**Background**

Restaurants are short of staff to carry dishes. They need a food tray delivery robot: staff load its four trays in the kitchen and pick a table, and it drives there indoors among guests. We plan 2,000 a year.

**Goals**

- Carry 10 kg on each tray, 40 kg in all.
- Every tray takes a 330 mm plate and dishes 160 mm high. The top one is no higher than 1,100 mm.
- Pass a 550 mm gap between chairs, and turn on the spot in an aisle 750 mm wide.
- Drive at 1 m/s or more. Stop from full speed within 0.5 m on a level floor, loaded.
- Climb short 10 degree ramps and cross 10 mm door sills, loaded.
- Run 10 hours on a charge.
- Show guests a picture at least 300 mm high. Staff controls and emergency stop lie between 1,000 and 1,450 mm.
- When stopped or flat, it can be pushed away by hand.

**Constraints**

- Mass up to 75 kg, so that two people can lift it onto service blocks.
- It must charge on our existing dock, whose two contacts are 40 mm apart and 116 mm above the floor.
- Spilt drinks must not reach the electronics.
- Emergency stop to ISO 13850.
- A technician changes a drive motor or the battery without taking the trays off.
- Works cost up to 2,500 euros.
- We assemble and test in our own hall. Regional suppliers offer castings, forgings, plastics and rubber by all usual processes, machining, sheet and tube work, profiles, woodwork, coatings, electronics and catalogue parts.

The designer's answer:

Sizes are in mm. The front faces -y, and heights are from the floor.

**1. What the floor asks of the wheels.** I allow 66 kg for the robot, so 106 kg loaded. A 10 degree ramp then takes 106 × 9.81 × sin 10° = 181 N, plus about 21 N of rolling drag at 2%: 202 N. This is the case that sizes motors and grip.

**2. Turning in 750.** Two wheels steer by their difference in speed, and their axle lies in the middle of the base. An axle 100 from the rear end would be simpler, with castors only in front, but the head would then sweep a circle of about 1,020. With the axle in the middle the widest sweep, at the head, is about 665. This needs castors at both ends.

**3. Keeping the drive wheels loaded.** Six wheels under one rigid plate lose drive at a ramp's foot. Sprung drive wheels are the usual cure. At a friction of 0.4 the ramp needs 202 / 0.4 = 505 N on them, and springs set for that would leave only some 140 N of the empty robot on four castors.

I therefore put each drive wheel and its rear castor on one rocker. The wheel is 85 ahead of the pivot, and the castor touches the floor 125 behind it when it trails. The wheel takes 125 / 210 = 60% of the pivot's load, whatever is on the trays. The rocker swings 8 degrees each way, about 12 at the wheel. The pivot lies 122 high, so braking presses the wheel down; driving forward relieves it, which is the price. A light coil-over damper calms the motion and ends it on buffers.

**4. Motors without gears.** A 165 tyre turns 202 N into 202 × 0.0825 / 2 = 8.3 N m a wheel. The 6.5 inch hub servo gives 10 N m peak and 5 N m rated, so ramps must be short; rated torque holds 5.5 degrees. At 830 degrees a second it drives at 1.2 m/s. A geared motor would add a reducer, a coupling and wheel bearings to pay for; the hub servo brings its own two 6003 bearings. Its shaft carries some 230 N at 28.5 from the rocker, or 6.6 N m. Even a 13 tube with a 9 bore would see only 40 MPa, where C45 yields at some 300; a sill's shock is to be worked out.

**5. A base of flat plates.** Chassis, support plate and deck are laser-cut, with turned posts between them. A welded tube frame would need a jig and straightening before it could hold the wheels true, which adds cost. The battery hangs low in the chassis. Chassis and deck are 5 thick in S355, because I estimate some 340 MPa at the front castors' seats and 250 in the deck if the loaded robot hits a 15 sill at 0.5 m/s. At the seats that is too near the 355 where S355 yields to trust an estimate: stress and fatigue there must be worked out before release, and the seats reinforced if need be. The support plate, 4 thick, is S235.

**6. Trays held at both ends.** One rear mast would leave more room, but four loaded trays on a pair of 40 × 20 uprights would tilt the top one by 0.8 degrees and drop its front edge about 7. Soup shows that. The guests' screen needs a front column anyway, so trays lie on angle brackets at both ends and stay open at the sides. All four uprights are cut from one extrusion.

**7. Trays.** They are 429 × 440, at a pitch of 206.5. At 8,000 a year, die-casting in A380 pays; it gives ribs, raised lips and a closed floor in one step. The same shape in ABS would be about thirty times softer. Spring-pin sockets feed the lights, so a tray lifts off without a plug to pull.

**8. Skins and screens.** Shells are injection-moulded ABS, 3 thick. Thermoforming has cheaper tools, but cannot form the lapped seams, nor the bosses that keep the screws out of sight. The black band round the base is two identical halves from one mould. A 15.6 inch display stands upright in the column; a 10.1 inch touch screen leans back on top, with the stop button behind it.

**9. Seeing chairs and feet.** A lidar looks forward through the slot between base and deck. One depth camera looks up from the base and one down from under the head. Three ultrasonic sensors help with glass.

**10. Soup and cables.** A floor cover closes the tray opening above the deck. Cable ways in deck and support plate have collars 8 high. Motor leads bow round the rocker's pivot, and cables climb the column on both sides of the display. The leads of main switch and freewheel switch climb the spine.

**11. Energy and stopping.** The battery holds 25.6 V × 30 Ah = 768 Wh. One contact of the stop button tells the driver to brake at 1.8 m/s²; the other cuts the drives' power a little later. A fallen relay then shorts the motors through diodes. A freewheel switch opens that short for pushing. Beside and above the charging contacts, it and the main switch would sit at 160 and 116, at least 840 too low for staff. Both therefore sit at the back of the spine, in a bay 7 deep that keeps their rockers 1 to 2 below the skin. Whether somebody can trip them in passing is to be tested: on the move, the freewheel switch would cut the drives' power and leave the motors unbraked.

**Making**

- Plates and sheet brackets: laser-cut, bent where needed, powder-coated or zinc-plated.
- Rockers: milled from bar, with both pin bores reamed in the solid.
- Pivot blocks, clamps, the covers' hexagon posts: sawn and drilled. Round posts, pins: turned.
- Shells, liners, lenses: moulded, with draft and bosses along the draw.
- Mats, pads, tapes: die-cut.
- Bought: motors, castors, dampers, battery, driver, computers, sensors, screens.

**Assembly and service**

1. Fit front castors, pivot blocks and rockers to the chassis, then driver, power board and posts.
2. Add the support plate with computer, lidar and control board. Clamp in the motors from below.
3. Build the tower on the deck, screw it on, and feed the cables through.
4. Snap the two switches into the spine's shell, close column and spine, then fit neck, head, trays and battery.
5. Slide on the two base covers and screw them from below.

For service the base covers slide off forward and backward. A motor drops out after four clamp screws, its plug and its cable clips, the battery after its plugs and four cradle screws.

**Check against the brief**

- Four trays, 10 kg each: met by calculation at the uprights, which see about 23 MPa, where 6063-T6 yields at about 170; trays loaded off centre are to be tested.
- 330 plate: met, flat floor 383 × 372. Dishes 160 high: met, about 190 clear between trays; over the top tray the neck leans in and just clears. Top tray: met, 990 at its floor and 1,010 at its lips.
- 550 gap: met, 483 wide. 750 aisle: met, 665.
- 1 m/s: met, 1.2. Stop in 0.5 m: 1.2² / (2 × 1.8) = 0.40 m, which leaves the driver 0.08 s to respond; to be tested.
- 10 degree ramp: torque met, 8.3 of 10 N m, or 9.0 if the robot grows to 75 kg; how long the motors can give it before they overheat is to be tested, and grip too, on a dry floor.
- 10 mm sill: missed from standstill, where the front castors need about 360 N and the motors give 242; with a run-up, to be tested. Stopped at a sill, it must back off and take a run: at 0.5 m/s it carries 106 × 0.5² / 2 = 13 J, and lifting the third of its weight on the front castors by 10 takes 106 × 9.81 / 3 × 0.01 = 3.5 J. The rear castors, with some 28% of the weight, need about 300 N, so the run must carry them over too.
- 10 hours: missed. At an average of 70 W a new battery gives 768 / 70 = 11 h, but below nine tenths of its capacity it falls short, and so does a new one if I allow 15 W to hold the brakes and rocker locks named below open: 768 / 85 = 9.0 h. It must grow to at least 46 Ah, about 3 kg more: 25.6 × 46 × 0.8 / 85 = 11.1 h with a fifth worn off. That draw, and room for the battery between the rockers, are to be worked out.
- Picture: met, 344 high. Touch screen and stop button: met, 1,134 to 1,290. Main switch and freewheel switch: met, 1,078 and 1,038.
- Pushing by hand: about 21 N loaded on the level; to be tested.
- Mass: 66 kg allowed, about 69 with the larger battery, and brakes and rocker locks add to it; to be weighed. Dock contacts: met in place, 40 apart and 116 high; whether they touch, less than 1 past the band, is to be tested on the dock.
- Spills: to be tested, once a membrane closes the touch screen's four microphone holes.
- ISO 13850: missed, as the red button stands on white; the shelf needs a yellow ground. The stop circuit's performance level, at least c, is to be worked out, and the stop tested.
- Motor and battery change with trays on: the screws are free from below; the reach to the battery's plugs and the motor leads' clips is to be tested.
- Cost: not costed; it must be, against the 2,500 euros, before release. Flat plates, gearless motors, one upright profile and one band mould serve it.

Weak spots to mend:

- There is no holding brake. Without power the loaded robot creeps down a 10 degree ramp at an estimated 0.7 m/s. Each hub servo needs a brake that closes without power, above 115 × 9.81 × sin 10° × 0.0825 / 2 = 8.1 N m for a robot of 75 kg, with a hand release at the neck. Room for it at the hub is to be worked out, and the tyres' grip facing downhill, where they carry least, is to be tested.
- A hard stop down that ramp lifts the rear castors and may take 3 to 5 m, so routes take ramps slowly. A speed limit in the robot's map must slow it before the crest, and a tilt sensor on the control board must keep it slow on the ramp; safe speed and braking are to be worked out.
- A push of 50 to 60 N on the empty robot's head is estimated to lift a pair of castors. The rockers must lock while it stands, so that it tips over the rear castors, which touch the floor at least 174 behind the axle, and no longer over the pivots at 85; that should about double the push, and is to be tested.
- There is no bumper switch. The band needs contact strips front and rear, wired to the driver's stop input; the force on a leg is to be tested. At the rear the charging contacts stand out less than 1 past the band, so a strip there must be let into it, or it holds the robot off the dock. Its seat, and leads that let the covers slide off, are to be worked out.

The model that follows has no brakes, rocker locks, contact strips, tilt sensor, yellow ground or membrane yet, nor the larger battery. All of them must be in the model, and tested together with the speeds on ramps, before release.

design.py (build123d, millimetres) builds the pieces and their assembly, and ends with product, the parts list, where each made piece names the folder of its shop programs. Its other words: bodies: what moves as one, the first standing still; joins: how the copies of a body hold; joints: a tree, each at 0 in the pose drawn; stops: copies that meet at the end of a range; loops: pins that close a linkage; rolls: how it runs on the floor; springs: their two ends; cables: drawn only; order: each copy with the way it comes from, and how far; show: about six seconds of the product at work; along: threaded on before the wire is fixed; carries: the load of its use; yearly: how many are made in a year; spec: the ratings, loads, sizes and flows of such a product; drives: what moves each axis; tools: tool points with their payload. Part 1 of 4:

FILE: design.py
"""Four-tray food delivery robot. The front faces -y; the origin lies on the floor under the middle of the drive axle."""

import math
from functools import cache

from build123d import *


WALL = 3  # all large mouldings
DRAFT = 1
SEAM = 0.3  # half the gap between two shells

# Outline of the base: corner centre, corner radius, and the angles at which the corners meet the bowed sides and ends.
PLAN = (155, 196, 70, 9.5, 16)

# Base skin. A row is (inset from the outline, height).
BAND_ROWS = ((0, 33), (0.8, 85), (3.5, 92))
BAND_OPENING, BAND_LIP = 29, (7.4, 9.4, 3)
BAND_NOTCH, BAND_NOTCH_X = (22, 16, 4), 165  # in its lower edge: width at the edge and at the top, and height
SHELL_ROWS = ((4, 92), (8.5, 206))
SHELL_BEVEL, SHELL_OPENING = (8, 3), 31
SHELL_POSTS, SHELL_POST_AF, SHELL_POST_THREAD, POST_KEY = ((216.5, 60), (209.5, 148)), 10, 10, (8, 1.8, 3)
BAND_POST = (206.5, 168)  # a further pair of posts holds each band to its shell
DIP_Z, DIP_FROM, DIP_TO, DIP_RADII = 144, -249, -197, (20, 45)
INSERT_OUTLINE = ((-112, 165), (-103, 183), (238, 183), (238, 153), (-10, 153), (-33, 165))
INSERT_DEPTH, INSERT_T = 1.4, 1.6
OVAL, OVAL_Z = (48, 19), 119
SERVICE_WINDOW, SERVICE_Z = (150, 30), 116
CROWN_ROWS = ((11, 140), (12, 207), (31, 229))
FASCIA_BACK = -192
LAMP, LAMP_X, LAMP_Z = (70, 12), 127, 171
SONARS = ((0, -272, 163), (-130, -246, 216), (130, -246, 216))  # floor of each cup
SONAR_D, SONAR_CUP, SONAR_L = 12, 15, 11.5
SCOOP_MOUTH = ((46, -280, 181), (104, -280, 240))
SCOOP_BACK = ((42, -262, 200), (62, -237, 240))
BASE_EYE, BASE_EYE_Z, BASE_EYE_TILT, BASE_PANE = (76, 13), 215, 32, (84, 22, 1)
FASCIA_BOSSES, SENSOR_Y = ((66, 157), (90, 193)), -248
WAIST = ((0, -92), (60, -92), (205, -116), (205, 30), (166, 215), (0, 232))
WAIST_RADII = (60, 8, 400, 55)
WAIST_SCREWS, CROWN_SCREWS = ((110, -81), (186, -25)), ((211.5, 104), (90, 255.5))  # of the front and the rear top cover
WAIST_OPENING = ((80, -66), (140, -60), (160, -10), (160, 40), (152, 180), (70, 190))
COVER_GAP, DECK_GAP, COVER_GATE = 0.8, 2, (208, 8)  # under the black top; over the rear top cover; its gate hole
LIDAR_Y, LIDAR_D = -157, 60

# Body skin.
SKIRT_PLAN, SKIRT_SHIFT = (155, 216, 70, 9, 16), 20  # each half still widens at the middle, for draft
SKIRT_ROWS, SKIRT_OPENING = ((26, 265), (8, 283)), 25
FLOOR_Z, FLOOR_DIP, CABIN_Y, CABIN_R, LINER_DEPTH, LINER_FOOT = 326.5, 3, 231, 44, 9, 366
COLUMN_TOP = 1057  # the neck is a moulding of its own, with a seam across the column
LAP, LAP_FACES = 3, (1.2, 1.7)  # the half lap in the seams of skirt and neck; depth of the rebate's face and of the tongue's
SPINE_TOP, SPINE_R = 1130, 56
# The bevel round the tray opening. A row is its outer edge, its inner edge, and the angle from +x at which it looks out.
COLUMN_RIM = (((119, 268.5, 450), (128, 231, 450), 0), ((122, 268, 402), (132, 231, 405), 12), ((134, 265.5, 368), (146, 231, 372), 32),
              ((156, 260, 341), (166, 227, 349), 50), ((182, 252, 323), (184, 217, 335), 68), ((205, 232.5, 314.5), (195, 202, 328.5), 84))
SPINE_RIM = (((76, 275, 460), (85, 231, 460), 0), ((81, 274.5, 412), (90, 231, 415), 14), ((98, 272, 372), (108, 231, 378), 33),
             ((128, 266.5, 341), (138, 229, 351), 53), ((166, 257.5, 321), (171, 220, 335), 72), ((203, 235, 314), (193, 203, 328), 85))
SKIRT_RIM = (((217, 201, 313), (202, 181, 326.5), 90), ((225.5, 135, 313), (209, 128, 326), 90), ((231, 65, 313), (214.5, 62, 326), 90), ((234, -5, 313.5), (217.5, -5, 326.5), 90))
PANEL_Y, PANEL_HALF, RAMP_TOP, RAMP_FOOT, PANEL_SEAM = -266, 99, 415, 372, (0.8, 0.6)
DISPLAY_WINDOW, DISPLAY_GLASS, DISPLAY_Z = (196.4, 346.4), (195, 345), 855
SPEAKER_Z, GRILLE_PITCH, GRILLE_HOLE = 622, 9.5, 3
SPINE_SCREW, COLUMN_SCREW = (58, 256, 1103), (88, 1046)
SWITCH_BAY, SWITCH_SEAT, MAIN_Z, FREEWHEEL_Z, FREEWHEEL_CUT = (44, 74), 272.5, 1078, 1038, (28.5, 22)  # at the back of the spine: width and height, and y of its floor; the cut is for a two-pole rocker switch
NECK_R, NECK_LEAN, CHEEK_DRAFT = 170, 12, 1.8
SWEEP = ((-231, 1105, 100), (-144, 1225, 55), (-80, 1231))  # the neck's rear edge, with its radii
SHELF_Z, SHELF_END, TIP = 1248, -116, (-102, 1228)
CHIN, CHIN_Z, CHIN_T, CHIN_SLIT = (52, 64), (1103, 1118, 1140), 1.5, (80, 9)
CHIN_EYE, CHIN_TILT, NECK_SLOT, NECK_SLOT_Z = (0, -263.5, 1115), 50, (96, 29), 1121.5  # the upper camera's lenses, and how far it looks down
STOP_Y, STOP_HOLE = -146, 16.2

# Head.
HEAD_AT, HEAD_TILT = (0, -264, 1212), 33.5
HEAD_PLAN = (96, 41.5, 48, 4, 5)
HEAD_ROWS = ((0, -8), (1.5, -36), (5, -40))
GLASS_T, TAPE_T, SCREEN_V, LCD = 2, 0.5, -4, (229, 149, 6)
MIC_PITCH, MIC_V, MIC_HOLE = 34, 79, 3
BEZEL_SCREWS, BEZEL_SEAT = (132, 36), -20
HEAD_SCREWS, HEAD_PORT = ((55, 4), (55, 48)), (44, 20, 26)
SCREEN_BOARD, SCREEN_BOARD_V, SCREEN_BOSS = (100, 58), -40, 12
LCD_SOCKET, LCD_SOCKET_AT = (22, 6, 4), (-24, -62)
NECK_SCREWS = ((86, 1076), (86, 1150))

# Trays.
TRAY_LEVELS = tuple(356 + 206.5 * k for k in range(4))  # the trays come off, but have no other levels to be set to
TRAY_HALF, TRAY_END, TRAY_CORNER, TRAY_R = 214.5, 220, 195, 66
TRAY_FLOOR, TRAY_RIM, TRAY_BROW, TRAY_LIP = 12, 14.5, 20, 34
BROW_HALF, LIP_HALF = (124, 76), (142, 88)
TRAY_LIGHT = ((111, 0), (109, 6), (78, 16.5))
TRAY_RIBS, RIB_T = ((32, 90, 150), (38, 100, 150)), 2.4
TRAY_SCREW, TRAY_SEAT, LIGHT_SCREW, TRAY_COVER_T = (45, 176), 6.5, (202, 88), 1
MAT_T, LENS_T, LENS_FLANGE, STRIP_L = 1.5, 2, (18, 192), 150

# Frame.
CHASSIS_Z, CHASSIS_T, CHASSIS_INSET = 84, 5, 7
SUPPORT_Z, SUPPORT_T, SUPPORT_INSET, SUPPORT_FRONT = 199, 4, 33, -165
DECK_Z, DECK_T = 266, 5
POST_D, POST_THREAD = 20, 14
LOWER_POSTS, UPPER_POSTS = ((185, -114), (178, 125)), ((172, -84), (138, 165))
UPRIGHT, UPRIGHT_WALL, UPRIGHT_WEB, UPRIGHT_X, UPRIGHT_Y, PORT_X = (40, 20), 2.2, 10, 52, 246, 14
SPIGOT, SPIGOT_HOLES, BOSS_RIB, BOSS_PILOT = 8, (9, 8), (14, 1.6), 26  # a shell's bosses enter the uprights; the upper pair locates it
COLUMN_UPRIGHT_TOP, SPINE_UPRIGHT_TOP = 1100, 1010
COLUMN_SCREWS, SPINE_SCREWS, CRADLE_SCREWS, MAST_SCREWS = (382, 588), (382, 795), (666, 1040), (1066, 1090)
BRACKET_L, BRACKET_REACH, BRACKET_DROP, BRACKET_T, BRACKET_HOLE = 136, 72, 36, (7, 5), 21
FLOOR_SCREWS, FLOOR_SPACER, FLOOR_PAD = (120, 185), 55, 4
LUG, LUG_X, LUG_SCREW, LUG_TURN = (30, 37), (196, 214), 204, 1.7  # length and height; its foot; degrees from the widest point of the flank
THIN, REAR_T, THICK = 2, 3, 4  # sheet steel; each is bent at a radius of its thickness
CLEAR = {3: 3.4, 4: 4.5, 5: 5.5, 6: 6.6, 10: 10.5}
CLINCH = {3: (4.2, 6.3, 1.5), 4: (5.4, 7.9, 2)}  # self-clinching nuts: hole, outside, height

# Running gear.
WHEEL_D, WHEEL_W, TRACK = 165, 45, 365
SHAFT_D, SHAFT_FLATS, SHAFT_END = 17, 13, 114
ARM, ARM_X, ARM_BAR, ARM_ENDS = (46, 25), 131, 60, (-23, 209)  # width, and thickness at its ends; height of its bar; its ends, from the motor's shaft
ARM_ARCH, ARM_ARCH_Z, ARM_BACK, ARM_R = (23, 60, 143, 167), 108, (22, 42, 152, 179), 12  # where its underside rises and falls, and how high; where its top does
ARM_SWING = 8  # each way: the wheel rises and drops 12, and the crest and the foot of a 10 degree ramp take 7 degrees
ARM_WINDOW, WINDOW_ENDS, WINDOW_R, LEAD_CHAMFER = 30.5, (22, 116), 11, 0.5
PIVOT_Y, PIVOT_Z, DAMPER_FOOT, DAMPER_Y = 85, 122, (38, 108), -38  # the damper's lower eye, and y of its upper one
BLOCK, BLOCK_SCREWS, BLOCK_THREAD = (28, 40, 45), (8.5, 14), 13
DOWEL, DOWEL_SEAT, DOWEL_HOLE = (6, 12), (8, 10), 6.1  # ISO 2338; how deep it sits in the block, and its hole there; its hole in the chassis
FORK, FORK_DROP, FORK_EYE, FORK_SCREW, EYE_W, PLAY = (40, 40), 26, 14, 12, 30, 0.5
PIN_D, PIN_PLAY, PIN_HEAD, PIN_GROOVE, PIN_TIP = 10, 0.05, (15, 2.5), (8, 1.05), 2.5  # groove for a DIN 6799 clip
BUSH = (12, 7, 18, 1)  # outside, length, flange, flange thickness
CLAMP, CLAMP_GAP, CLAMP_SCREWS = (40, 46, 12), 0.5, (12, 15)
WHEEL_BAY, ARM_BAY, CASTOR_BAY = 95, (86, -45, 55), (76, 140, 245)  # in the chassis: half length; inner, front and rear edge; width, front and rear edge
CASTOR_D, CASTOR_W, CASTOR_TREAD, CASTOR_TRAIL, CASTOR_AT = 65, 50, 17, 18, ((155, -205), (ARM_X, 192))
STEM_L = 20

# Supply and electronics.
BATTERY, BATTERY_Z, BATTERY_SOCKET, PAD_T = (138, 248, 118), 40, (55, 100), 4
PAD_SQUEEZE = 2
HAT_END, HAT_SCREW_Y, CRADLE_SCREW_X, STRAP_W, STRAP_SCREW_X = 155, 143, 52, 80, 25
DRIVER, DRIVER_Y, DRIVER_SCREWS, DRIVER_FLANGE = (150, 94, 31), -206, (70, 28), 3
DRIVER_SOCKETS, DRIVER_SOCKET_Y, SOCKET_H = (16, 48), 30, 6
COMPUTER, COMPUTER_Y, COMPUTER_SCREWS, COMPUTER_SOCKETS, COMPUTER_SOCKET_Z = (104, 130, 36), 8, (45, 50), (15, 45), 14
POWER_BOARD, POWER_Y, CONTROL_BOARD, CONTROL_Y = (180, 82), 198, (100, 64), 116
BOARD_T, BOARD_EDGE, STANDOFF, POWER_PROPS = 1.6, 4.5, 8, [(-28, -31.5), (17, -23.5), (49, 2)]  # the power board has three more spacers near its plugs
LIDAR_BASE, LIDAR_SCREWS = (66, 66, 21), 25
CAMERA, CAMERA_SCREW_X, CAMERA_KNEE, CAMERA_UP = (90, 22, 13), 22.5, 183, 25
CAMERA_BRACKET, CAMERA_BRACKET_SCREW = 58, (15, 1094)
FASCIA_SOCKET, FASCIA_SOCKET_Z = (36, 12, 14), 143
SENSOR_HALF, SENSOR_LEG, SENSOR_BRIDGE, SENSOR_FOOT, GROMMET_HOLE = 100, 20, 132, (90, -230), 12
SENSOR_TAB, SENSOR_TAB_SCREW = (16, 7, 3), (44, -263.5)  # width, reach past the screw, and relief at each side
REAR_Y, REAR_HALF, REAR_FOOT, REAR_SCREW, DOCK_X = 268, 80, 96, (60, 244), -58
DOCK_SENSOR, DOCK_SCREW = (28, 20, 14), 9.5
DISPLAY_BODY, DISPLAY_PAD, CRADLE_WINDOW = (210, 358, 3.2), (6, 1.8), (166, 302, 10)  # the pad's width and free thickness
SPEAKER_CUT, SPEAKER_PITCH, SPEAKER_FLANGE = 61, 53, 1
CONTACT_PITCH, CONTACT_SEAT, CONTACT_SCREW, STOP_TRAVEL = 40, 16, 32, 4
TRAY_SOCKET, SOCKET_Y, SOCKET_PINS, SOCKET_PEG, BRANCH_AT = (24, 6.5, 6), 212.4, 2.5, (8, 3), (5, 250)

# Cable ways.
FRONT_SLOT_Y, REAR_SLOT_Y, TRUNK_SLOT = -76, 180, (100, -25)
SUPPORT_WAY, DECK_WAY, EDGING_T, COLLAR = (130, 26), (56, 36), 1.5, 8
MOTOR_CLIP, MOTOR_CLIP_Y = (7, 7, 14.5), 62  # one on the arm, and one above it under the support plate
TRUNK_CLIP, TRUNK_CLIP_Z, LEAD_CLIP, LEAD_CLIP_AT = (13, 7, 10), (700, 1010), (5, 3.6, 3), (185, 125)  # width and height of the eye, and its middle over the foot
TRUNK_X, UNDER_FLOOR_Z, OVER_BATTERY_Z, BEHIND_HEAD = (101, 107), 292, 188, -66
SPINE_CLIP_Z = (430, 700, 970)  # on the right spine upright, for the leads of the two switches
CHAIN_AT, CHAIN_D = (18, -205), 2.5  # the antistatic chain hangs in a loop
CHAIN_SCREW, TERMINAL, TERMINAL_TUBE = (CHAIN_AT[0], -182), (8, 1.6, 14), (4.2, 2.6, 7)  # ring terminal M4: palm's width and thickness, reach; tube, its bore and length
POWER_PLUGS = {"battery": (-79, -12), "charger": (-79, 20), "driver": (-41, -29), "stop": (-6.5, -32), "head": (4, -32), "control": (18.5, -32), "computer": (33, -32), "motors": (63, 24), "freewheel": (72, 2.5)}
PLUG_PEGS, PLUG_PEG_D = {"motors": ((-3, 10.9), (-3, -10.9)), "freewheel": ((8, -3), (-8, -3))}, 3  # of Mega-Fit headers
CONTROL_PLUGS = {"dock": (-35, 26), "fascia": (-20, 26), "battery": (-6, 26), "driver": (4, 26), "supply": (22, 26), "computer": (-25, -26), "trays": (20, -26)}

X, Y, Z = Vector(1, 0, 0), Vector(0, 1, 0), Vector(0, 0, 1)
UP, DOWN = (Align.CENTER, Align.CENTER, Align.MIN), (Align.CENTER, Align.CENTER, Align.MAX)
HEAD = Plane(HEAD_AT, X, (0, -math.cos(math.radians(HEAD_TILT)), math.sin(math.radians(HEAD_TILT))))
HEAD_BACK = HEAD_ROWS[-1][1]


def sin(degrees):
    return math.sin(math.radians(degrees))


def cos(degrees):
    return math.cos(math.radians(degrees))


def tan(degrees):
    return math.tan(math.radians(degrees))


def pairs(points):
    """Each point on the right, and its twin on the left."""
    return [(s * p[0], *p[1:]) for p in points for s in (1, -1)]


def fours(x, y):
    return pairs([(x, -y), (x, y)])


def across(y):
    """The upright plane at y; its coordinates are x and z, and it looks forward."""
    return Plane.XZ.offset(-y)


def facing(at, way):
    return Plane(at, z_dir=way).location


def block(x0, x1, y0, y1, z0, z1):
    return Solid.make_box(abs(x1 - x0), abs(y1 - y0), abs(z1 - z0), Plane((min(x0, x1), min(y0, y1), min(z0, z1))))


def lofted(*faces):
    return Solid.make_loft([face.outer_wire() for face in faces], ruled=True)


def rounded(points, radii=()):
    """A flat outline through the points, with the radius given for each corner."""
    with BuildSketch() as sketch:
        with BuildLine():
            Polyline(*points, close=True)
        make_face()
        for point, radius in zip(points, radii):
            if radius > 0:
                fillet(sketch.vertices().sort_by_distance((*point, 0))[0], radius)
    face = sketch.face()
    return face if face.normal_at().Z > 0 else -face


def mirrored(points, radii=()):
    """The outline whose right half is given."""
    radii = [*radii, *[0] * (len(points) - len(radii))]
    left = [((-x, y), r) for (x, y), r in zip(points, radii) if x][::-1]
    return rounded([*points, *(p for p, _ in left)], [*radii, *(r for _, r in left)])


def shrunk(face, by):
    return Face(face.outer_wire().offset_2d(-by, kind=Kind.INTERSECTION)) if by else face


def slot(length, width, grow=0):
    with BuildSketch() as sketch:
        SlotOverall(length + 2 * grow, width + 2 * grow)
    return sketch.face()


def oblong(length, width, radius, grow=0):
    with BuildSketch() as sketch:
        RectangleRounded(length + 2 * grow, width + 2 * grow, radius + grow)
    return sketch.face()


def sideways(face, x0=-300, x1=300):
    """An outline in y and z, drawn out along x."""
    return Solid.extrude(Plane.YZ.offset(x0) * face, X * (x1 - x0))


@cache
def plan(inset, sizes=PLAN):
    """The outline with bowed sides and ends, set in by inset."""
    x, y, radius, side, end = sizes
    to_side, to_end = y / sin(side), x / sin(end)
    with BuildSketch() as sketch:
        with BuildLine():
            for s, turn in ((1, 0), (-1, 180)):
                CenterArc((s * (x - to_side * cos(side)), 0), to_side + radius - inset, turn - side, 2 * side)
                CenterArc((s * x, s * y), radius - inset, turn + side, 90 - side - end)
                CenterArc((0, s * (y - to_end * cos(end))), to_end + radius - inset, turn + 90 - end, 2 * end)
                CenterArc((-s * x, s * y), radius - inset, turn + 90 + end, 90 - side - end)
        make_face()
    return sketch.face()


def drum(rows, sizes=PLAN):
    """The solid through rows of (inset, height)."""
    return lofted(*(Pos(0, 0, z) * plan(inset, sizes) for inset, z in rows))


def inside(rows, wall, low, high):
    """The rows of the face that lies a wall further in, from the height low to high."""
    lines = []
    for (d0, z0), (d1, z1) in zip(rows, rows[1:]):
        slope = (d1 - d0) / (z1 - z0)
        lines.append((d0 - slope * z0 + wall * math.hypot(1, slope), slope))
    heights = [low, *((b[0] - a[0]) / (a[1] - b[1]) for a, b in zip(lines, lines[1:])), high]
    return tuple((line[0] + line[1] * z, z) for line, z in zip([*lines, lines[-1]], heights))


END_CENTRE = PLAN[0] / tan(PLAN[4]) - PLAN[1]  # y of the centre of the bowed front
END_R = PLAN[0] / sin(PLAN[4]) + PLAN[2]


def screw_boss(at, way, height, d=3.5):
    """A drafted boss for a screw that cuts its own thread: at is its top, way points to its root."""
    with BuildPart() as boss:
        with Locations(facing(at, way)):
            Cone(d + 0.2, d + 0.2 + height * tan(0.7), height, align=UP)
    return boss.part


def pilot(at, way, depth, d=3.5):
    return Solid.make_cone(0.41 * d, 0.41 * d - depth * tan(0.6), depth, Plane(at, z_dir=way))


# ---------------------------------------------------------------- base skin


@cache
def band_room():
    top = BAND_ROWS[-1][1]
    with BuildPart() as room:
        add(drum(inside(BAND_ROWS, WALL, BAND_ROWS[0][1] - 1, top - WALL)))
        add(drum(((BAND_OPENING, top - WALL - 1), (BAND_OPENING + 1, top + 20))))
    return room.part


def band_notches():
    wide, narrow, high = BAND_NOTCH
    foot = BAND_ROWS[0][1]
    outline = mirrored(((wide / 2, foot - 1), (wide / 2, foot), (narrow / 2, foot + high)), (0, 0, 3))
    return [Solid.extrude(across(-250) * Pos(x, 0) * outline, -Y * 30) for x in (BAND_NOTCH_X, -BAND_NOTCH_X)]


def band_sinks():
    """Countersinks for ISO 10642 M4, under the posts that hold the band to its shell."""
    return [Solid.make_cone(4.5, 2.5, 2, Plane((x, -y, BAND_ROWS[-1][1] - WALL))) for x, y in pairs([BAND_POST])]


def make_band():
    """Half of the black band; its top flange lies between the chassis plate and the shell posts, its lip locates the white shell, and its ribs keep the posts from turning."""
    top = BAND_ROWS[-1][1]
    outer, inner, high = BAND_LIP
    with BuildPart() as band:
        add(drum(BAND_ROWS))
        add(drum(((outer, top), (outer + 0.2, top + high))))
        add(drum(((inner + 0.1, top), (inner - 0.1, top + high))), mode=Mode.SUBTRACT)
        add(band_room(), mode=Mode.SUBTRACT)
        split(bisect_by=across(-SEAM), keep=Keep.TOP)
        with Locations(*[(x, -y, top) for x, y in pairs([*SHELL_POSTS, BAND_POST])]):
            Hole(2.5, WALL + 1)
            with GridLocations(1, SHELL_POST_AF + POST_KEY[1] + 0.6, 1, 2):
                Box(*POST_KEY, align=UP)
        add(band_sinks() + band_notches(), mode=Mode.SUBTRACT)
    return band.part


@cache
def under_dip(drop=0):
    """All that lies under the top edge of the white shells, which dips across the front."""
    top = SHELL_ROWS[-1][1]
    profile = rounded(((DIP_FROM, DIP_Z), (DIP_TO, top), (320, top), (320, 0), (-320, 0), (-320, DIP_Z)), DIP_RADII)
    return sideways(shrunk(profile, drop))


@cache
def shell_body(wall=0):
    with BuildPart() as body:
        add(drum(inside(SHELL_ROWS, wall, SHELL_ROWS[0][1] - bool(wall), SHELL_ROWS[-1][1] + 5)))
        add(under_dip(wall), mode=Mode.INTERSECT)
        flanks = [f for f in body.faces() if abs(f.normal_at().Z) < 0.1]
        rim = [e for f in flanks for e in f.edges() if e.bounding_box().min.Z > DIP_Z - WALL - 1]
        chamfer(rim, *SHELL_BEVEL, reference=None)
    return body.part


@cache
def shell_room():
    with BuildPart() as room:
        add(shell_body(WALL))
        add(drum(((SHELL_OPENING - 3, DIP_Z - 20), (SHELL_OPENING + 1, SHELL_ROWS[-1][1] + 20))))
    return room.part


def shell_layer(outer, inner):
    """The layer between two depths under the white shells' flank."""
    low, high = SHELL_ROWS[0][1], SHELL_ROWS[-1][1]
    return drum(inside(SHELL_ROWS, outer, low, high)) - drum(inside(SHELL_ROWS, inner, low - 1, high + 1))


def insert_prism(side, play=0):
    outline = shrunk(rounded(INSERT_OUTLINE, [2] * 6), play)
    return sideways(outline, side * 150, side * 300)


def oval_prism(grow=0):
    return Solid.extrude(across(-260) * Pos(0, OVAL_Z) * slot(*OVAL, grow), -Y * 80)


def rear_window():
    """For the charging contacts, and the sensor that finds the dock."""
    return lofted(*(across(y) * Pos(0, SERVICE_Z) * oblong(*SERVICE_WINDOW, 6, grow) for y, grow in ((262, -0.3), (340, 1.2))))


def base_shell(end):
    """A half of the white shell; its top flange is screwed to six posts, of which two hold the band and four go on to the chassis."""
    with BuildPart() as shell:
        add(shell_body())
        add(shell_room(), mode=Mode.SUBTRACT)
        split(bisect_by=across(end * SEAM), keep=Keep.TOP if end < 0 else Keep.BOTTOM)
        for side in (1, -1):
            add(shell_layer(-2, INSERT_DEPTH) & insert_prism(side), mode=Mode.SUBTRACT)
        add(oval_prism() if end < 0 else rear_window(), mode=Mode.SUBTRACT)
        with Locations(*[(x, end * y, SHELL_ROWS[-1][1]) for x, y in pairs([*SHELL_POSTS, BAND_POST])]):
            CounterSinkHole(CLEAR[4] / 2, 4.5, WALL + 0.5, counter_sink_angle=90)  # ISO 10642 M4
        if end > 0:
            with Locations(*[(x, y, SHELL_ROWS[-1][1]) for x, y in pairs(CROWN_SCREWS)]):
                Hole(2.1, WALL + 0.5)
        else:
            with Locations(*[(x, y, DIP_Z) for x, y in pairs([SENSOR_TAB_SCREW])]):
                Hole(2.5, WALL + 0.5)
    return shell.part


def make_front_base_shell():
    return base_shell(-1)


def make_rear_base_shell():
    return base_shell(1)


def side_insert(side, end):
    """Parted with the white shells, so that each of them comes off with its own inserts."""
    with BuildPart() as insert:
        add(shell_layer(INSERT_DEPTH - INSERT_T - 0.05, INSERT_DEPTH - 0.05))
        add(insert_prism(side, 0.4), mode=Mode.INTERSECT)
        split(bisect_by=across(end * SEAM), keep=Keep.TOP if end < 0 else Keep.BOTTOM)
    return insert.part


def left_insert(end):
    with BuildPart() as insert:
        add(mirror(side_insert(1, end).solid(), Plane.YZ, mode=Mode.PRIVATE))
    return insert.part


def make_right_insert():
    return side_insert(1, 1)


def make_left_insert():
    return left_insert(1)


def make_right_insert_tip():
    return side_insert(1, -1)


def make_left_insert_tip():
    return left_insert(-1)


def make_oval_cap():
    """Closes the oval opening of the front shell from behind."""
    with BuildPart() as cap:
        add(shell_layer(1, WALL + 0.5) & oval_prism(-0.25))
        add(shell_layer(WALL + 0.05, WALL + 1.5) & oval_prism(3))
    return cap.part


@cache
def crown(wall=0):
    """The black top of the base, from which the fascia and the top covers are cut."""
    return drum(inside(CROWN_ROWS, wall, CROWN_ROWS[0][1] - bool(wall), CROWN_ROWS[-1][1] - wall))


def scoop(wall=0):
    """The hollow in the fascia from which the lower camera looks up."""
    def face(corners, shift):
        (x0, y0, z0), (x1, y1, z1) = [Vector(c) + Vector(s) * wall for c, s in zip(corners, shift)]
        return Face(Wire.make_polygon([(-x0, y0, z0), (x0, y0, z0), (x1, y1, z1), (-x1, y1, z1)]))
    return lofted(face(SCOOP_MOUTH, ((0.8, 0, -1.4), (1.9, 0, 0))), face(SCOOP_BACK, ((0.8, 0.7, -0.8), (1.7, 1.2, 0))))


def sonar_cup(at, wall=0):
    radius = SONAR_CUP / 2 + wall
    return Solid.make_cone(radius, radius + 30 * tan(22), 30, Plane(Vector(at) + Y * wall, z_dir=-Y))


LAMP_TURN = math.degrees(math.asin(LAMP_X / (END_R - CROWN_ROWS[0][0])))


@cache
def fascia_body(wall=0):
    top = Plane((0, FASCIA_BACK, CROWN_ROWS[-1][1] - wall - 0.1), X, (0, -sin(DRAFT), cos(DRAFT)))
    with BuildPart() as body:
        add(crown(wall))
        split(bisect_by=top, keep=Keep.BOTTOM)
        split(bisect_by=across(FASCIA_BACK - SEAM + wall), keep=Keep.TOP)
        add(scoop(wall), mode=Mode.SUBTRACT)
        for at in SONARS:
            add(sonar_cup(at, wall * 0.8), mode=Mode.SUBTRACT)
    return body.part


def make_fascia():
    with BuildPart() as fascia:
        add(fascia_body())
        add(fascia_body(WALL), mode=Mode.SUBTRACT)
        add(under_dip(-COVER_GAP), mode=Mode.SUBTRACT)
        for x, z in pairs(FASCIA_BOSSES):
            add(screw_boss((x, SENSOR_Y, z), -Y, 30) & crown(WALL / 2))
            add(pilot((x, SENSOR_Y, z), -Y, 22 if z < LAMP_Z else 18), mode=Mode.SUBTRACT)
        for x in (LAMP_X, -LAMP_X):
            add(lofted(*(across(y) * Pos(x, LAMP_Z) * slot(*LAMP, grow) for y, grow in ((-250, -0.1), (-280, 0.5)))), mode=Mode.SUBTRACT)
        add(lofted(*(across(y) * Pos(0, BASE_EYE_Z) * oblong(*BASE_EYE, 3, grow) for y, grow in ((-241, 0), (-263, 0.5)))), mode=Mode.SUBTRACT)
        with Locations(*[facing(at, -Y) for at in SONARS]):
            Hole(SONAR_D / 2 + 0.1, WALL)
    return fascia.part


def scoop_back():
    """The plane of the scoop's back, at the middle of the camera's window."""
    (_, y0, z0), (_, y1, z1) = SCOOP_BACK
    return Plane((0, y0 + (y1 - y0) * (BASE_EYE_Z - z0) / (z1 - z0), BASE_EYE_Z), X, (0, z0 - z1, y1 - y0))


def make_camera_pane():
    """Dark sheet that closes the lower camera's window."""
    with BuildPart() as pane:
        with BuildSketch():
            RectangleRounded(*BASE_PANE[:2], 3)
        extrude(amount=BASE_PANE[2])
    return pane.part


def lamp_layer(outer, inner):
    low, high = CROWN_ROWS[0][1], CROWN_ROWS[1][1]
    return drum(inside(CROWN_ROWS[:2], outer, low, high)) - drum(inside(CROWN_ROWS[:2], inner, low - 1, high + 1))


def lamp_prism(grow=0):
    return Solid.extrude(across(-260) * Pos(0, LAMP_Z) * slot(*LAMP, grow), -Y * 40)


def make_lamp_lens():
    """Drawn at the middle of the front, and turned to each side about the centre of its bow."""
    with BuildPart() as lens:
        add(lamp_layer(0.2, WALL + 0.5) & lamp_prism(-0.4))
        add(lamp_layer(WALL + 0.05, WALL + 1.3) & lamp_prism(3))
    return lens.part


@cache
def waist_outline(inset):
    return shrunk(mirrored(WAIST[1:-1] + WAIST[-1:], (*WAIST_RADII, 600)), inset)


COVER_FOOT, WAIST_TOPS = SHELL_ROWS[-1][1] + COVER_GAP, {-1: DECK_Z, 1: DECK_Z - DECK_GAP}


def waist(end, wall=0):
    low, top = CROWN_ROWS[-1][1] - 10, WAIST_TOPS[end] - wall
    return lofted(Pos(0, 0, low) * waist_outline(wall), Pos(0, 0, top) * waist_outline(wall + (top - low) * tan(1.5)))


@cache
def cover_room(end):
    with BuildPart() as room:
        add(crown(WALL))
        add(waist(end, WALL))
    return room.part


def cover_pilots(end):
    if end < 0:
        return [pilot((x, y, DECK_Z), -Z, 11) for x, y in pairs(WAIST_SCREWS)]
    return [pilot((x, y, SHELL_ROWS[-1][1]), Z, 12) for x, y in pairs(CROWN_SCREWS)]


def top_cover(end):
    """A half of the base's top, with the wall of the scanning slot."""
    with BuildPart() as cover:
        add(crown())
        add(waist(end))
        add(cover_room(end), mode=Mode.SUBTRACT)
        add(block(-300, 300, end * SEAM, FASCIA_BACK + SEAM if end < 0 else 300, COVER_FOOT, 300), mode=Mode.INTERSECT)
        with BuildSketch(Plane.XY.offset(WAIST_TOPS[end])):
            add(mirrored(WAIST_OPENING, [10] * 6))
        extrude(amount=-WALL, mode=Mode.SUBTRACT)
    return cover.part


def make_front_top_cover():
    """Hangs from the deck; the lidar's hole is open toward the fascia, so that the lidar slides out forward."""
    with BuildPart() as cover:
        add(top_cover(-1))
        for x, y in pairs(WAIST_SCREWS):
            add(screw_boss((x, y, DECK_Z - 13), Z, 11))
        add(cover_pilots(-1), mode=Mode.SUBTRACT)
        with Locations(*[(x, y, DECK_Z) for x, y in pairs(UPPER_POSTS[:1])]):
            Hole(POST_D / 2 + 1.5, WALL)
        with BuildSketch(Plane.XY.offset(CROWN_ROWS[-1][1])):
            with Locations((0, FASCIA_BACK)):
                SlotCenterToCenter(2 * (LIDAR_Y - FASCIA_BACK), LIDAR_D + 2, rotation=90)
        extrude(amount=-WALL, mode=Mode.SUBTRACT)
    return cover.part


def make_rear_top_cover():
    """Screwed to the rear shell, with which it slides out from under the deck."""
    with BuildPart() as cover:
        add(top_cover(1))
        for x, y in pairs(CROWN_SCREWS):
            add(screw_boss((x, y, SHELL_ROWS[-1][1]), Z, 25) & crown(WALL / 2))
        add(cover_pilots(1), mode=Mode.SUBTRACT)
        with Locations((0, COVER_GATE[0], WAIST_TOPS[1])):
            Hole(COVER_GATE[1] / 2, WALL)
    return cover.part


# ---------------------------------------------------------------- body skin


@cache
def cabin(inset=0):
    """The room for the trays, as seen from the side."""
    corners = ((-CABIN_Y, FLOOR_Z, CABIN_R), *SWEEP, (SWEEP[-1][0], 1400), (CABIN_Y, 1400), (CABIN_Y, FLOOR_Z, CABIN_R), (0, FLOOR_Z - FLOOR_DIP, 1500))
    return sideways(shrunk(rounded([c[:2] for c in corners], [c[2] if len(c) > 2 else 0 for c in corners]), inset))


def rim_cutter(end, wall=0):
    """What the bevel round the tray opening takes away on the right side: down the column or spine, round the flare, and along the skirt."""
    rows = (COLUMN_RIM if end < 0 else SPINE_RIM) + SKIRT_RIM
    outer, inner = ([Vector(r[k][0], end * r[k][1], r[k][2]) for r in rows] for k in (0, 1))
    steps = [0]
    for a, b in zip(outer, outer[1:]):
        steps.append(steps[-1] + (b - a).length)
    ways = [-Z, Vector(0.03, -end, 0.01).normalized()]
    path = Edge.make_spline(outer, ways, parameters=steps)
    rails = []
    for along, out in ((-0.35, 0), (1.4, 0), (1.4, 92), (-0.35, 92)):
        points = []
        for k, (a, b, row) in enumerate(zip(outer, inner, rows)):
            way = Vector(cos(row[2]), 0, sin(row[2]))
            normal = (b - a).cross(path.tangent_at(a) if k else -Z).normalized()
            points.append(a + (b - a) * along + way * out - normal * math.copysign(wall, normal.dot(way)))
        first = points[0]
        knee = Vector(first.X, first.Y, COLUMN_TOP + 10 if end < 0 else SPINE_TOP - SPINE_R)
        rail = [Edge.make_spline(points, ways, parameters=steps), Edge.make_line(knee, first)]
        if end > 0:
            centre = Vector(inner[0].X - SPINE_R, first.Y, knee.Z)
            radius = first.X - centre.X
            rail += [Edge.make_three_point_arc(centre + Z * radius, centre + (X + Z).normalized() * radius, knee), Edge.make_line(centre + Z * radius - X * centre.X, centre + Z * radius)]
        rails.append(rail[::-1])
    faces = [Face.make_surface_from_curves(a, b) for k in range(4) for a, b in zip(rails[k - 1], rails[k])]
    faces += [Face(Wire.make_polygon([rail[k] @ -k for rail in rails])) for k in (0, -1)]
    cutter = Solid(Shell(faces))
    return cutter if cutter.volume > 0 else Solid(cutter.wrapped.Reversed())


def panel_recess(wall=0):
    """The sunk panel of the column, which runs out in a ramp at its foot."""
    def outline(half, foot, sag, radius):
        with BuildSketch() as sketch:
            with BuildLine():
                ThreePointArc((-half, foot - sag), (0, foot), (half, foot - sag))
                Polyline((half, foot - sag), (half, 1300), (-half, 1300), (-half, foot - sag))
            make_face()
            fillet(sketch.vertices().group_by(Axis.Y)[0], radius)
        return sketch.face()
    return lofted(across(PANEL_Y + wall) * outline(PANEL_HALF + wall / 2, RAMP_TOP - wall / 4, 0.5, 6),
                  across(PANEL_Y + wall - 15) * outline(PANEL_HALF + wall / 2 + 15, RAMP_FOOT - wall / 4, 32, 42))


def skirt_drum(end, rows):
    return Pos(0, -end * SKIRT_SHIFT, 0) * drum(rows, SKIRT_PLAN)


def deck_opening(end):
    return skirt_drum(end, ((SKIRT_OPENING, DECK_Z - 40), (SKIRT_OPENING, DECK_Z + 10)))


@cache
def tower(end, wall=0):
    """The front or rear half of the body as one solid, before the room for the trays is cut to its full size."""
    top = COLUMN_TOP + wall if end < 0 else SPINE_TOP + 20
    rows = (*SKIRT_ROWS, (SKIRT_ROWS[-1][0], top))
    with BuildPart() as body:
        add(skirt_drum(end, inside(rows, wall, SKIRT_ROWS[0][1] - bool(wall), top)))
        split(bisect_by=across(-end * bool(wall)), keep=Keep.TOP if end < 0 else Keep.BOTTOM)
        add(cabin(5 + wall), mode=Mode.SUBTRACT)
        cutter = rim_cutter(end, wall)
        add(cutter, mode=Mode.SUBTRACT)
        add(cutter.mirror(Plane.YZ), mode=Mode.SUBTRACT)
        if end < 0:
            add(panel_recess(wall), mode=Mode.SUBTRACT)
    return body.solids().sort_by(SortBy.VOLUME)[-1]


UPRIGHT_OUT, UPRIGHT_IN = UPRIGHT_Y + UPRIGHT[1] / 2, UPRIGHT_Y - UPRIGHT[1] / 2


def shell_bosses(end):
    """Where the liner's screws enter a white shell: x, y of the boss's top, z."""
    spots = [(UPRIGHT_X, end * (UPRIGHT_OUT - SPIGOT), z) for z in (COLUMN_SCREWS if end < 0 else SPINE_SCREWS)]
    return pairs([*spots, (COLUMN_SCREW[0], -UPRIGHT_IN, COLUMN_SCREW[1]) if end < 0 else SPINE_SCREW])


def boss_ribs(at, end):
    """The cross at the root of a boss, which bears on the upright."""
    x, y, z = at
    def section(depth, turn):
        return across(y + end * (SPIGOT + depth)) * Pos(x, z) * Rot(0, 0, turn) * Face.make_rect(*(size + 2 * depth * tan(0.6) for size in BOSS_RIB))
    return [lofted(section(0, turn), section(25, turn)) for turn in (0, 90)]


def skirt_lap(depth, y0, y1):
    """All that lies deeper than depth under the skirt's skin at its seam."""
    (inset, foot), (flank, knee) = SKIRT_ROWS
    (x, _, z), (inner, _, top), _ = SKIRT_RIM[-1]
    return Solid.extrude(across(y0) * shrunk(mirrored(((x + flank - inset, foot), (x, knee), (x, z), (inner, top))), depth), Y * (y1 - y0))


def skirt_rebate():
    return skirt_lap(LAP_FACES[0], 0, SEAM + LAP)


def body_shell(end):
    with BuildPart() as shell:
        add(tower(end))
        add(tower(end, WALL), mode=Mode.SUBTRACT)
        add(cabin(), mode=Mode.SUBTRACT)
        add(deck_opening(end), mode=Mode.SUBTRACT)
        split(bisect_by=across(end * SEAM), keep=Keep.TOP if end < 0 else Keep.BOTTOM)
        for at in shell_bosses(end):
            with BuildPart():
                add(screw_boss(at, end * Y, 36))
                if abs(at[0]) == UPRIGHT_X:
                    add(boss_ribs(at, end))
                add(pilot(at, end * Y, BOSS_PILOT), mode=Mode.SUBTRACT)
                add(tower(end, WALL / 2), mode=Mode.INTERSECT)
    return shell.part


def make_column_shell():
    """The white front: column, sunk panel, speaker grille and the front half of the skirt, with a tongue for the spine shell and one for the neck."""
    top, (wide, deep) = COLUMN_TOP - SEAM, PANEL_SEAM
    with BuildPart() as shell:
        add(body_shell(-1))  # the skirt is parted at its middle
        split(bisect_by=Plane.XY.offset(top), keep=Keep.BOTTOM)
        for face in shell.faces().filter_by(GeomType.PLANE).filter_by(Plane.XZ).group_by(Axis.Y)[-1]:
            add(Solid.extrude(face, Y * LAP) & skirt_lap(LAP_FACES[1], -1, LAP))
        rim = shell.faces().filter_by(GeomType.PLANE).filter_by(Plane.XY).sort_by(Axis.Z)[-1]
        add(Solid.extrude(rim, Z * LAP) & neck_lap(LAP_FACES[1]))
        with BuildSketch(across(PANEL_Y)):
            with Locations((0, DISPLAY_Z)):
                RectangleRounded(*DISPLAY_WINDOW, 1)
            with Locations((0, SPEAKER_Z)):
                Circle(GRILLE_HOLE / 2)
                for ring in (1, 2, 3):
                    with PolarLocations(ring * GRILLE_PITCH, 6 * ring):
                        Circle(GRILLE_HOLE / 2)
        extrude(amount=-WALL, mode=Mode.SUBTRACT)
        for side in (1, -1):  # the seams along the sunk panel
            add(block(side * (PANEL_HALF - wide), side * PANEL_HALF, PANEL_Y, PANEL_Y + deep, RAMP_TOP + 8, top), mode=Mode.SUBTRACT)
    return shell.part


def switch_bay(grow, y0, y1):
    """Drafted, and open to the rear."""
    return lofted(*(across(y) * Pos(0, (MAIN_Z + FREEWHEEL_Z) / 2) * oblong(*SWITCH_BAY, 5, grow + (y - y0) * tan(DRAFT)) for y in (y0, y1)))


def make_spine_shell():
    """Main switch and freewheel switch snap into the floor of a bay at its back."""
    with BuildPart() as shell:
        add(body_shell(1))
        add(skirt_rebate(), mode=Mode.SUBTRACT)
        add(switch_bay(WALL, SWITCH_SEAT - WALL, SWITCH_SEAT + 5.5))  # ends within the shell's wall
        add(switch_bay(0, SWITCH_SEAT, SWITCH_SEAT + 15), mode=Mode.SUBTRACT)
        with BuildSketch(across(SWITCH_SEAT)):
            with Locations((0, MAIN_Z)):
                Circle(11.6)
            with Locations((0, FREEWHEEL_Z)):
                Rectangle(*FREEWHEEL_CUT)
        extrude(amount=WALL, mode=Mode.SUBTRACT)
    return shell.part


def neck_section(wall=0):
    """The column as seen from above, drawn on toward the rear."""
    (x0, y0, _), (x1, y1, _), _ = COLUMN_RIM[0]
    slope, radius = (x1 - x0) / (y0 - y1), END_R - SKIRT_ROWS[-1][0] - wall
    front = lambda x: (x, END_CENTRE - math.sqrt(radius**2 - x**2))
    edge, rail, back = x0 - 0.8 * wall, PANEL_HALF + 5 + wall / 2, -105
    with BuildSketch(Plane.XY.offset(COLUMN_TOP)) as section:
        with BuildLine():
            Polyline((0, PANEL_Y + wall), (PANEL_HALF + wall / 2, PANEL_Y + wall), front(rail))
            RadiusArc(front(rail), front(edge), -radius)
            Polyline(front(edge), (edge + slope * (back - front(edge)[1]), back), (0, back))
            mirror(about=Plane.YZ)
        make_face()
        if not wall:
            with Locations(*pairs([(PANEL_HALF - PANEL_SEAM[0] / 2, PANEL_Y + PANEL_SEAM[1] / 2)])):
                Rectangle(*PANEL_SEAM, mode=Mode.SUBTRACT)
    return section.sketch


def neck_lap(depth):
    """All that lies deeper than depth under the column's skin at the neck's seam."""
    return Solid.extrude(Pos(0, 0, -1) * neck_section(depth).face(), Z * (1 + SEAM + LAP))


@cache
def neck_body(wall=0):
    """The column's section, bent back at its top and cut to the head's seat, the shelf and the cheeks."""
    (_, y0, _), (x1, _, _), _ = COLUMN_RIM[0]
    section, hinge = neck_section(wall), Axis((0, -y0 + NECK_R, COLUMN_TOP), X)
    with BuildPart() as body:
        revolve(section.rotate(hinge, bool(wall)), hinge.reverse(), NECK_LEAN + bool(wall))
        extrude(section.rotate(hinge, -NECK_LEAN), amount=230, dir=(0, sin(NECK_LEAN), cos(NECK_LEAN)))
        split(bisect_by=HEAD.offset(HEAD_BACK - wall), keep=Keep.BOTTOM)
        split(bisect_by=Plane.XY.offset(SHELF_Z - wall), keep=Keep.BOTTOM)
        split(bisect_by=Plane((0, *TIP), X, (0, SHELF_Z - TIP[1], TIP[0] - SHELF_END)).offset(-wall), keep=Keep.BOTTOM)
        for side in (1, -1):
            split(bisect_by=Plane((side * (x1 + 1 - wall), 0, COLUMN_TOP), Y, (side * cos(CHEEK_DRAFT), 0, sin(CHEEK_DRAFT))), keep=Keep.BOTTOM)
    return body.part


def neck_slot():
    """The upper camera stands out through it."""
    return lofted(*(across(y) * Pos(0, NECK_SLOT_Z) * oblong(*NECK_SLOT, 3, grow) for y, grow in ((-246, 0), (-330, 1.5))))


def upright_hole(at, length, width):
    """A hole in the head's seat that the cavity can draw upward."""
    return lofted(*(Pos(at + Z * rise) * oblong(length, width, 2, grow) for rise, grow in ((-25, -0.4), (25, 0.6))))


def make_neck_shell():
    with BuildPart() as neck:
        add(neck_body())
        add(neck_body(WALL), mode=Mode.SUBTRACT)
        add(cabin(), mode=Mode.SUBTRACT)
        split(bisect_by=Plane.XY.offset(COLUMN_TOP + SEAM), keep=Keep.TOP)
        add(neck_lap(LAP_FACES[0]), mode=Mode.SUBTRACT)
        add(neck_slot(), mode=Mode.SUBTRACT)
        for u, v in pairs(HEAD_SCREWS):
            add(upright_hole(HEAD.from_local_coords((u, v, HEAD_BACK - WALL / 2)), 5.4, 5.6), mode=Mode.SUBTRACT)
        add(upright_hole(HEAD.from_local_coords((0, HEAD_PORT[2], HEAD_BACK - WALL / 2)), HEAD_PORT[0], 14), mode=Mode.SUBTRACT)
        with Locations((0, STOP_Y, SHELF_Z)):
            Hole(STOP_HOLE / 2, WALL)
    return neck.part


CHIN_VIEW = Plane(CHIN_EYE, X, (0, -cos(CHIN_TILT), -sin(CHIN_TILT)))
NECK_PANEL = Plane(Pos(0, NECK_R - COLUMN_RIM[0][0][1], COLUMN_TOP) * Rot(-NECK_LEAN, 0, 0) * across(PANEL_Y + COLUMN_RIM[0][0][1] - NECK_R).location)


def visor_prism(wall=0):
    (foot, shoulder), (low, middle, top) = CHIN, CHIN_Z
    outline = mirrored(((foot, low), (shoulder, middle), (shoulder, top)), (8, 8, 4))
    return lofted(across(-280) * shrunk(outline, wall + 1), across(-250) * shrunk(outline, wall - 0.3))


def visor_body(wall=0):
    """A wedge between the head's back and a pane square to the camera's view."""
    with BuildPart() as body:
        add(visor_prism(wall))
        split(bisect_by=CHIN_VIEW.offset(CHIN_T + 0.7 - wall), keep=Keep.BOTTOM)
        split(bisect_by=HEAD.offset(HEAD_BACK - 0.5 - wall), keep=Keep.BOTTOM)
    return body.part

def make_chin_window():
    """Dark cover of the upper camera, which sees the floor from 0.2 to 2.9 m ahead; its lip lies on the neck's panel."""
    slit = CHIN_VIEW.offset(CHIN_T + 0.4)
    with BuildPart() as visor:
        add(visor_prism())
        split(bisect_by=NECK_PANEL.offset(CHIN_T), keep=Keep.BOTTOM)
        add(visor_body())
        add(visor_body(CHIN_T), mode=Mode.SUBTRACT)
        split(bisect_by=NECK_PANEL.offset(0.05), keep=Keep.TOP)
        with BuildPart(mode=Mode.SUBTRACT):
            add(Solid.extrude(across(-250) * Pos(0, slit.origin.Z) * oblong(*CHIN_SLIT, 3), -Y * 30))
            split(bisect_by=slit, keep=Keep.TOP)
    return visor.part


def liner_outline(end, inset, top):
    """A liner as seen from the trays: it follows the inner edge of the white bevel."""
    rows = COLUMN_RIM if end < 0 else SPINE_RIM
    half, start = rows[0][1][0], rows[0][1][2]
    x, _, z = rows[2][1]
    radius = ((x - half) ** 2 + (start - z) ** 2) / (2 * (x - half))
    foot = LINER_FOOT + inset / 2
    toe = half + radius - math.sqrt((radius + inset) ** 2 - (start - foot) ** 2)
    with BuildSketch() as sketch:
        with BuildLine():
            Line((-toe, foot), (toe, foot))
            for s in (1, -1):
                RadiusArc((s * toe, foot), (s * (half - inset), start), s * (radius + inset))
                Line((s * (half - inset), start), (s * (half - inset), top - inset))
            Line((half - inset, top - inset), (inset - half, top - inset))
        make_face()
        if end > 0:
            fillet(sketch.vertices().group_by(Axis.Y)[-1], SPINE_R - inset)
    return sketch.face()


@cache
def liner_body(end, wall=0):
    top, bevel = (SPINE_TOP, 7) if end > 0 else (COLUMN_TOP + 20, 3)
    with BuildPart() as body:
        add(lofted(across(end * (CABIN_Y - SEAM + bool(wall))) * liner_outline(end, wall - 0.3 * bool(wall), top), across(end * (CABIN_Y - LINER_DEPTH + wall)) * liner_outline(end, bevel + wall * 0.65, top)))
        if end < 0:
            split(bisect_by=Plane.XY.offset(COLUMN_TOP - SEAM + wall), keep=Keep.BOTTOM)
    return body.part


def liner_seats(end):
    """Where each well of a liner bears: on an upright, and at the top on the head bracket or the spine shell's boss."""
    top = THICK - UPRIGHT_IN if end < 0 else SPINE_SCREW[1]
    return [(x, end * UPRIGHT_IN if abs(x) == UPRIGHT_X else top, z) for x, _, z in shell_bosses(end)]


def well(seat, way, length, radius=3.8, wall=2):
    """A screw's well, from the face that bears toward the mouth: its outside and its inside."""
    plane = Plane(seat, z_dir=way)
    return (Solid.make_cone(radius + wall, radius + wall + length * tan(DRAFT), length, plane),
            Solid.make_cone(radius, radius + (length + 20) * tan(DRAFT), length + 20, plane.offset(WALL)))


def liner_wells(end):
    return [well(seat, -end * Y, abs(seat[1]) - CABIN_Y + LINER_DEPTH - 1) for seat in liner_seats(end)]


def liner(end):
    """The black cover on the trays' side; its screws pass through the uprights into the white shell."""
    with BuildPart() as cover:
        add(liner_body(end))
        add(liner_body(end, WALL), mode=Mode.SUBTRACT)
        for outside, hollow in liner_wells(end):
            add(outside)
            add(hollow, mode=Mode.SUBTRACT)
        with Locations(*[facing(seat, end * Y) for seat in liner_seats(end)]):
            Hole(2.1, WALL)
        with BuildSketch(across(end * (CABIN_Y - LINER_DEPTH))):
            for z in TRAY_LEVELS[1:]:
                with Locations((0, z + TRAY_SEAT - BRACKET_T[0] / 2)):
                    RectangleRounded(BRACKET_L + 2, BRACKET_T[0] + 2, 1)
        extrude(amount=-end * WALL, mode=Mode.SUBTRACT)
        for z in TRAY_LEVELS * (end > 0):  # windows behind the trays' lips, which pass the sockets and their leads
            add(lofted(*(across(y) * Pos(0, z + TRAY_SEAT + 3) * oblong(TRAY_SOCKET[0] + 4, TRAY_SOCKET[2] + 8, 2, grow) for y, grow in ((CABIN_Y, 0), (CABIN_Y - LINER_DEPTH - 1, 0.2)))), mode=Mode.SUBTRACT)
    return cover.part


def make_column_liner():
    return liner(-1)


def make_spine_liner():
    return liner(1)


@cache
def neck_liner_body(wall=0):
    half = COLUMN_RIM[0][1][0] - wall
    def outline(y, inset):
        return across(y) * mirrored(((half - inset, COLUMN_TOP + SEAM + inset / 2 - 3 * wall), (half - inset, 1300)))
    with BuildPart() as body:
        add(lofted(outline(-CABIN_Y - 2, 0), outline(TIP[0] - 2 - wall, 5.5)))
        add(cabin(-wall / 3), mode=Mode.INTERSECT)
        add(cabin(LINER_DEPTH - wall), mode=Mode.SUBTRACT)
    return body.part


def neck_seats():
    return [(x, THICK - UPRIGHT_IN, z) for x, z in pairs(NECK_SCREWS)]


def neck_wells():
    return [well(seat, Y, 70, 4.3) for seat in neck_seats()]


def make_neck_liner():
    with BuildPart() as cover:
        add(neck_liner_body())
        add(neck_liner_body(WALL), mode=Mode.SUBTRACT)
        for outside, hollow in neck_wells():
            add(outside - cabin(LINER_DEPTH - 1))
            add(hollow, mode=Mode.SUBTRACT)
        with Locations(*[facing(seat, -Y) for seat in neck_seats()]):
            Hole(2.5, WALL)
    return cover.part


def make_floor_cover():
    """Black floor of the tray opening; its ends curl up to the liners. It lies on four spacers, and its screws sit on pads at its high ends, out of what is spilt."""
    with BuildPart() as floor:
        add(cabin(0.1))
        add(cabin(WALL), mode=Mode.SUBTRACT)
        add(drum(((25.5, FLOOR_Z - FLOOR_DIP - 1), (26.5, LINER_FOOT - 12))), mode=Mode.INTERSECT)
        for end in (1, -1):
            cutter = rim_cutter(end, 0.4) & block(0, 400, 0, end * 400, 0, 500)
            add(cutter, mode=Mode.SUBTRACT)
            add(cutter.mirror(Plane.YZ), mode=Mode.SUBTRACT)
        with Locations(*[(x, y, DECK_Z + DECK_T + FLOOR_SPACER + FLOOR_PAD) for x, y in fours(*FLOOR_SCREWS)]):
            Cone(6, 5, FLOOR_PAD - 1, align=DOWN)
            Hole(2.5, FLOOR_PAD + 1)
    return floor.part


# ---------------------------------------------------------------- head, in the plane of its glass


SCREEN_SEAT, SCREEN_SPOTS = HEAD_BACK + SCREEN_BOSS, fours(SCREEN_BOARD[0] / 2 - 4, SCREEN_BOARD[1] / 2 - 4)


def head_wells(grow=0):
    floor = BEZEL_SEAT + (2.5 if grow else 0)
    return [Solid.make_cone(3.6 + grow, 4.1 + grow, floor - HEAD_BACK - (1.5 if grow else 0), Plane((u, v, floor), z_dir=-Z)) for u, v in fours(*BEZEL_SCREWS)]


@cache
def head_room():
    with BuildPart() as room:
        add(drum(inside(HEAD_ROWS[::-1], WALL, HEAD_BACK + WALL, HEAD_ROWS[0][1] + 1), HEAD_PLAN))
        add(head_wells(1.9), mode=Mode.SUBTRACT)
    return room.part


def make_head_shell():
    with BuildPart() as shell:
        add(drum(HEAD_ROWS[::-1], HEAD_PLAN))
        add(head_room(), mode=Mode.SUBTRACT)
        add(head_wells(), mode=Mode.SUBTRACT)
        with Locations(*[(u, v, BEZEL_SEAT) for u, v in fours(*BEZEL_SCREWS)]):
            Hole(1.75, WALL)
        for u, v in SCREEN_SPOTS:
            add(screw_boss((u, v + SCREEN_BOARD_V, SCREEN_SEAT), -Z, SCREEN_BOSS - 2, 2.9))
            add(pilot((u, v + SCREEN_BOARD_V, SCREEN_SEAT), -Z, SCREEN_BOSS - 2.5, 2.9), mode=Mode.SUBTRACT)
        with BuildSketch(Plane.XY.offset(HEAD_BACK)):
            with Locations(*pairs(HEAD_SCREWS)):
                Circle(2.4)
            with Locations((0, HEAD_PORT[2])):
                RectangleRounded(*HEAD_PORT[:2], 4)
        extrude(amount=WALL, mode=Mode.SUBTRACT)
    return shell.part


def mic_spots():
    return [((k - 1.5) * MIC_PITCH, MIC_V) for k in range(4)]


GLASS_BACK = -GLASS_T - 0.2
BEZEL_LEDGE = (GLASS_BACK - TAPE_T, -5)


def bezel_room():
    return drum(((2.6, HEAD_ROWS[0][1] - 1), (2.9, BEZEL_LEDGE[1])), HEAD_PLAN)


def make_head_bezel():
    with BuildPart() as bezel:
        add(drum(((0, HEAD_ROWS[0][1]), (0.2, -1), (1, 0)), HEAD_PLAN))
        add(drum(((3, BEZEL_LEDGE[0]), (2.8, 1)), HEAD_PLAN), mode=Mode.SUBTRACT)
        add(bezel_room(), mode=Mode.SUBTRACT)
        with BuildSketch():
            with Locations((0, SCREEN_V)):
                RectangleRounded(LCD[0] + 2, LCD[1] + 2, 2)
            with Locations(*mic_spots()):
                Circle(MIC_HOLE / 2)
        extrude(amount=BEZEL_LEDGE[1], mode=Mode.SUBTRACT)
        for u, v in fours(*BEZEL_SCREWS):
            add(screw_boss((u, v, BEZEL_SEAT + 2.5), Z, 13.5, 2.9))
            add(pilot((u, v, BEZEL_SEAT + 2.5), Z, 12, 2.9), mode=Mode.SUBTRACT)
    return bezel.part


def make_screen_tape():
    """Holds the glass, and lets the bezel grow under it."""
    with BuildPart() as tape:
        with BuildSketch(Plane.XY.offset(BEZEL_LEDGE[0])):
            add(plan(4, HEAD_PLAN))
            with Locations((0, SCREEN_V)):
                RectangleRounded(LCD[0] + 4, LCD[1] + 4, 3, mode=Mode.SUBTRACT)
            with Locations(*mic_spots()):
                Circle(MIC_HOLE / 2 + 0.5, mode=Mode.SUBTRACT)
        extrude(amount=TAPE_T)
    return tape.part


def make_touch_screen():
    with BuildPart() as screen:
        with BuildSketch(Plane.XY.offset(GLASS_BACK)):
            add(plan(3.3, HEAD_PLAN))
            with Locations(*mic_spots()):
                Circle(MIC_HOLE / 2, mode=Mode.SUBTRACT)
        extrude(amount=GLASS_T)
        with Locations((0, SCREEN_V, GLASS_BACK)):
            Box(*LCD, align=DOWN)
        with Locations((*LCD_SOCKET_AT, GLASS_BACK - LCD[2])):
            Box(*LCD_SOCKET, align=DOWN)  # for its flat cable
    return screen.part


# ---------------------------------------------------------------- trays


@cache
def tray_outline(inset):
    half = ((95, -TRAY_END), (TRAY_HALF, -TRAY_CORNER), (TRAY_HALF, TRAY_CORNER), (95, TRAY_END))
    return shrunk(mirrored(half, (150, TRAY_R, TRAY_R, 150)), inset)


def tray_dish(wall=0):
    """The hollow of the tray: its floor, and the slope up to brows and lips."""
    def outline(z):
        rise = z - TRAY_FLOOR + 1.3 * wall
        return Pos(0, 0, z) * oblong(2 * (TRAY_HALF - 23 + rise), 2 * (TRAY_END - 34 + rise), 58 + rise)
    return lofted(outline(TRAY_FLOOR - wall), outline(TRAY_LIP + 1))


@cache
def tray_body(wall=0):
    rim, low = TRAY_RIM - wall, -bool(wall)
    with BuildPart() as body:
        with Locations((0, 0, low)):
            Box(500, 500, rim - low, align=UP)
        add(sideways(mirrored(((BROW_HALF[0], rim), (BROW_HALF[1], TRAY_BROW - wall))), -250, 250))
        with BuildSketch(Plane.XZ):
            add(mirrored(((LIP_HALF[0] - wall / 3, rim), (LIP_HALF[1] - wall / 3, TRAY_LIP - wall))))
        extrude(amount=250, both=True)
        add(lofted(Pos(0, 0, low) * tray_outline(wall), Pos(0, 0, TRAY_LIP + 1) * tray_outline(wall + 35 * tan(2))), mode=Mode.INTERSECT)
        add(tray_dish(wall), mode=Mode.SUBTRACT)
    return body.part


def tray_notches():
    """Open to the underside: one at each side for a light, one at each end for a bracket."""
    light = mirrored(((TRAY_LIGHT[0][0] + 0.3, -1), *TRAY_LIGHT[1:]))
    bracket = mirrored(((BRACKET_L / 2 + 2, -1), (BRACKET_L / 2 + 1.5, TRAY_SEAT + 4.5)))
    return [*(sideways(light, s * (TRAY_HALF - 5), s * 300) for s in (1, -1)), *(Solid.extrude(across(s * (TRAY_END - 6)) * bracket, Y * s * 80) for s in (1, -1))]
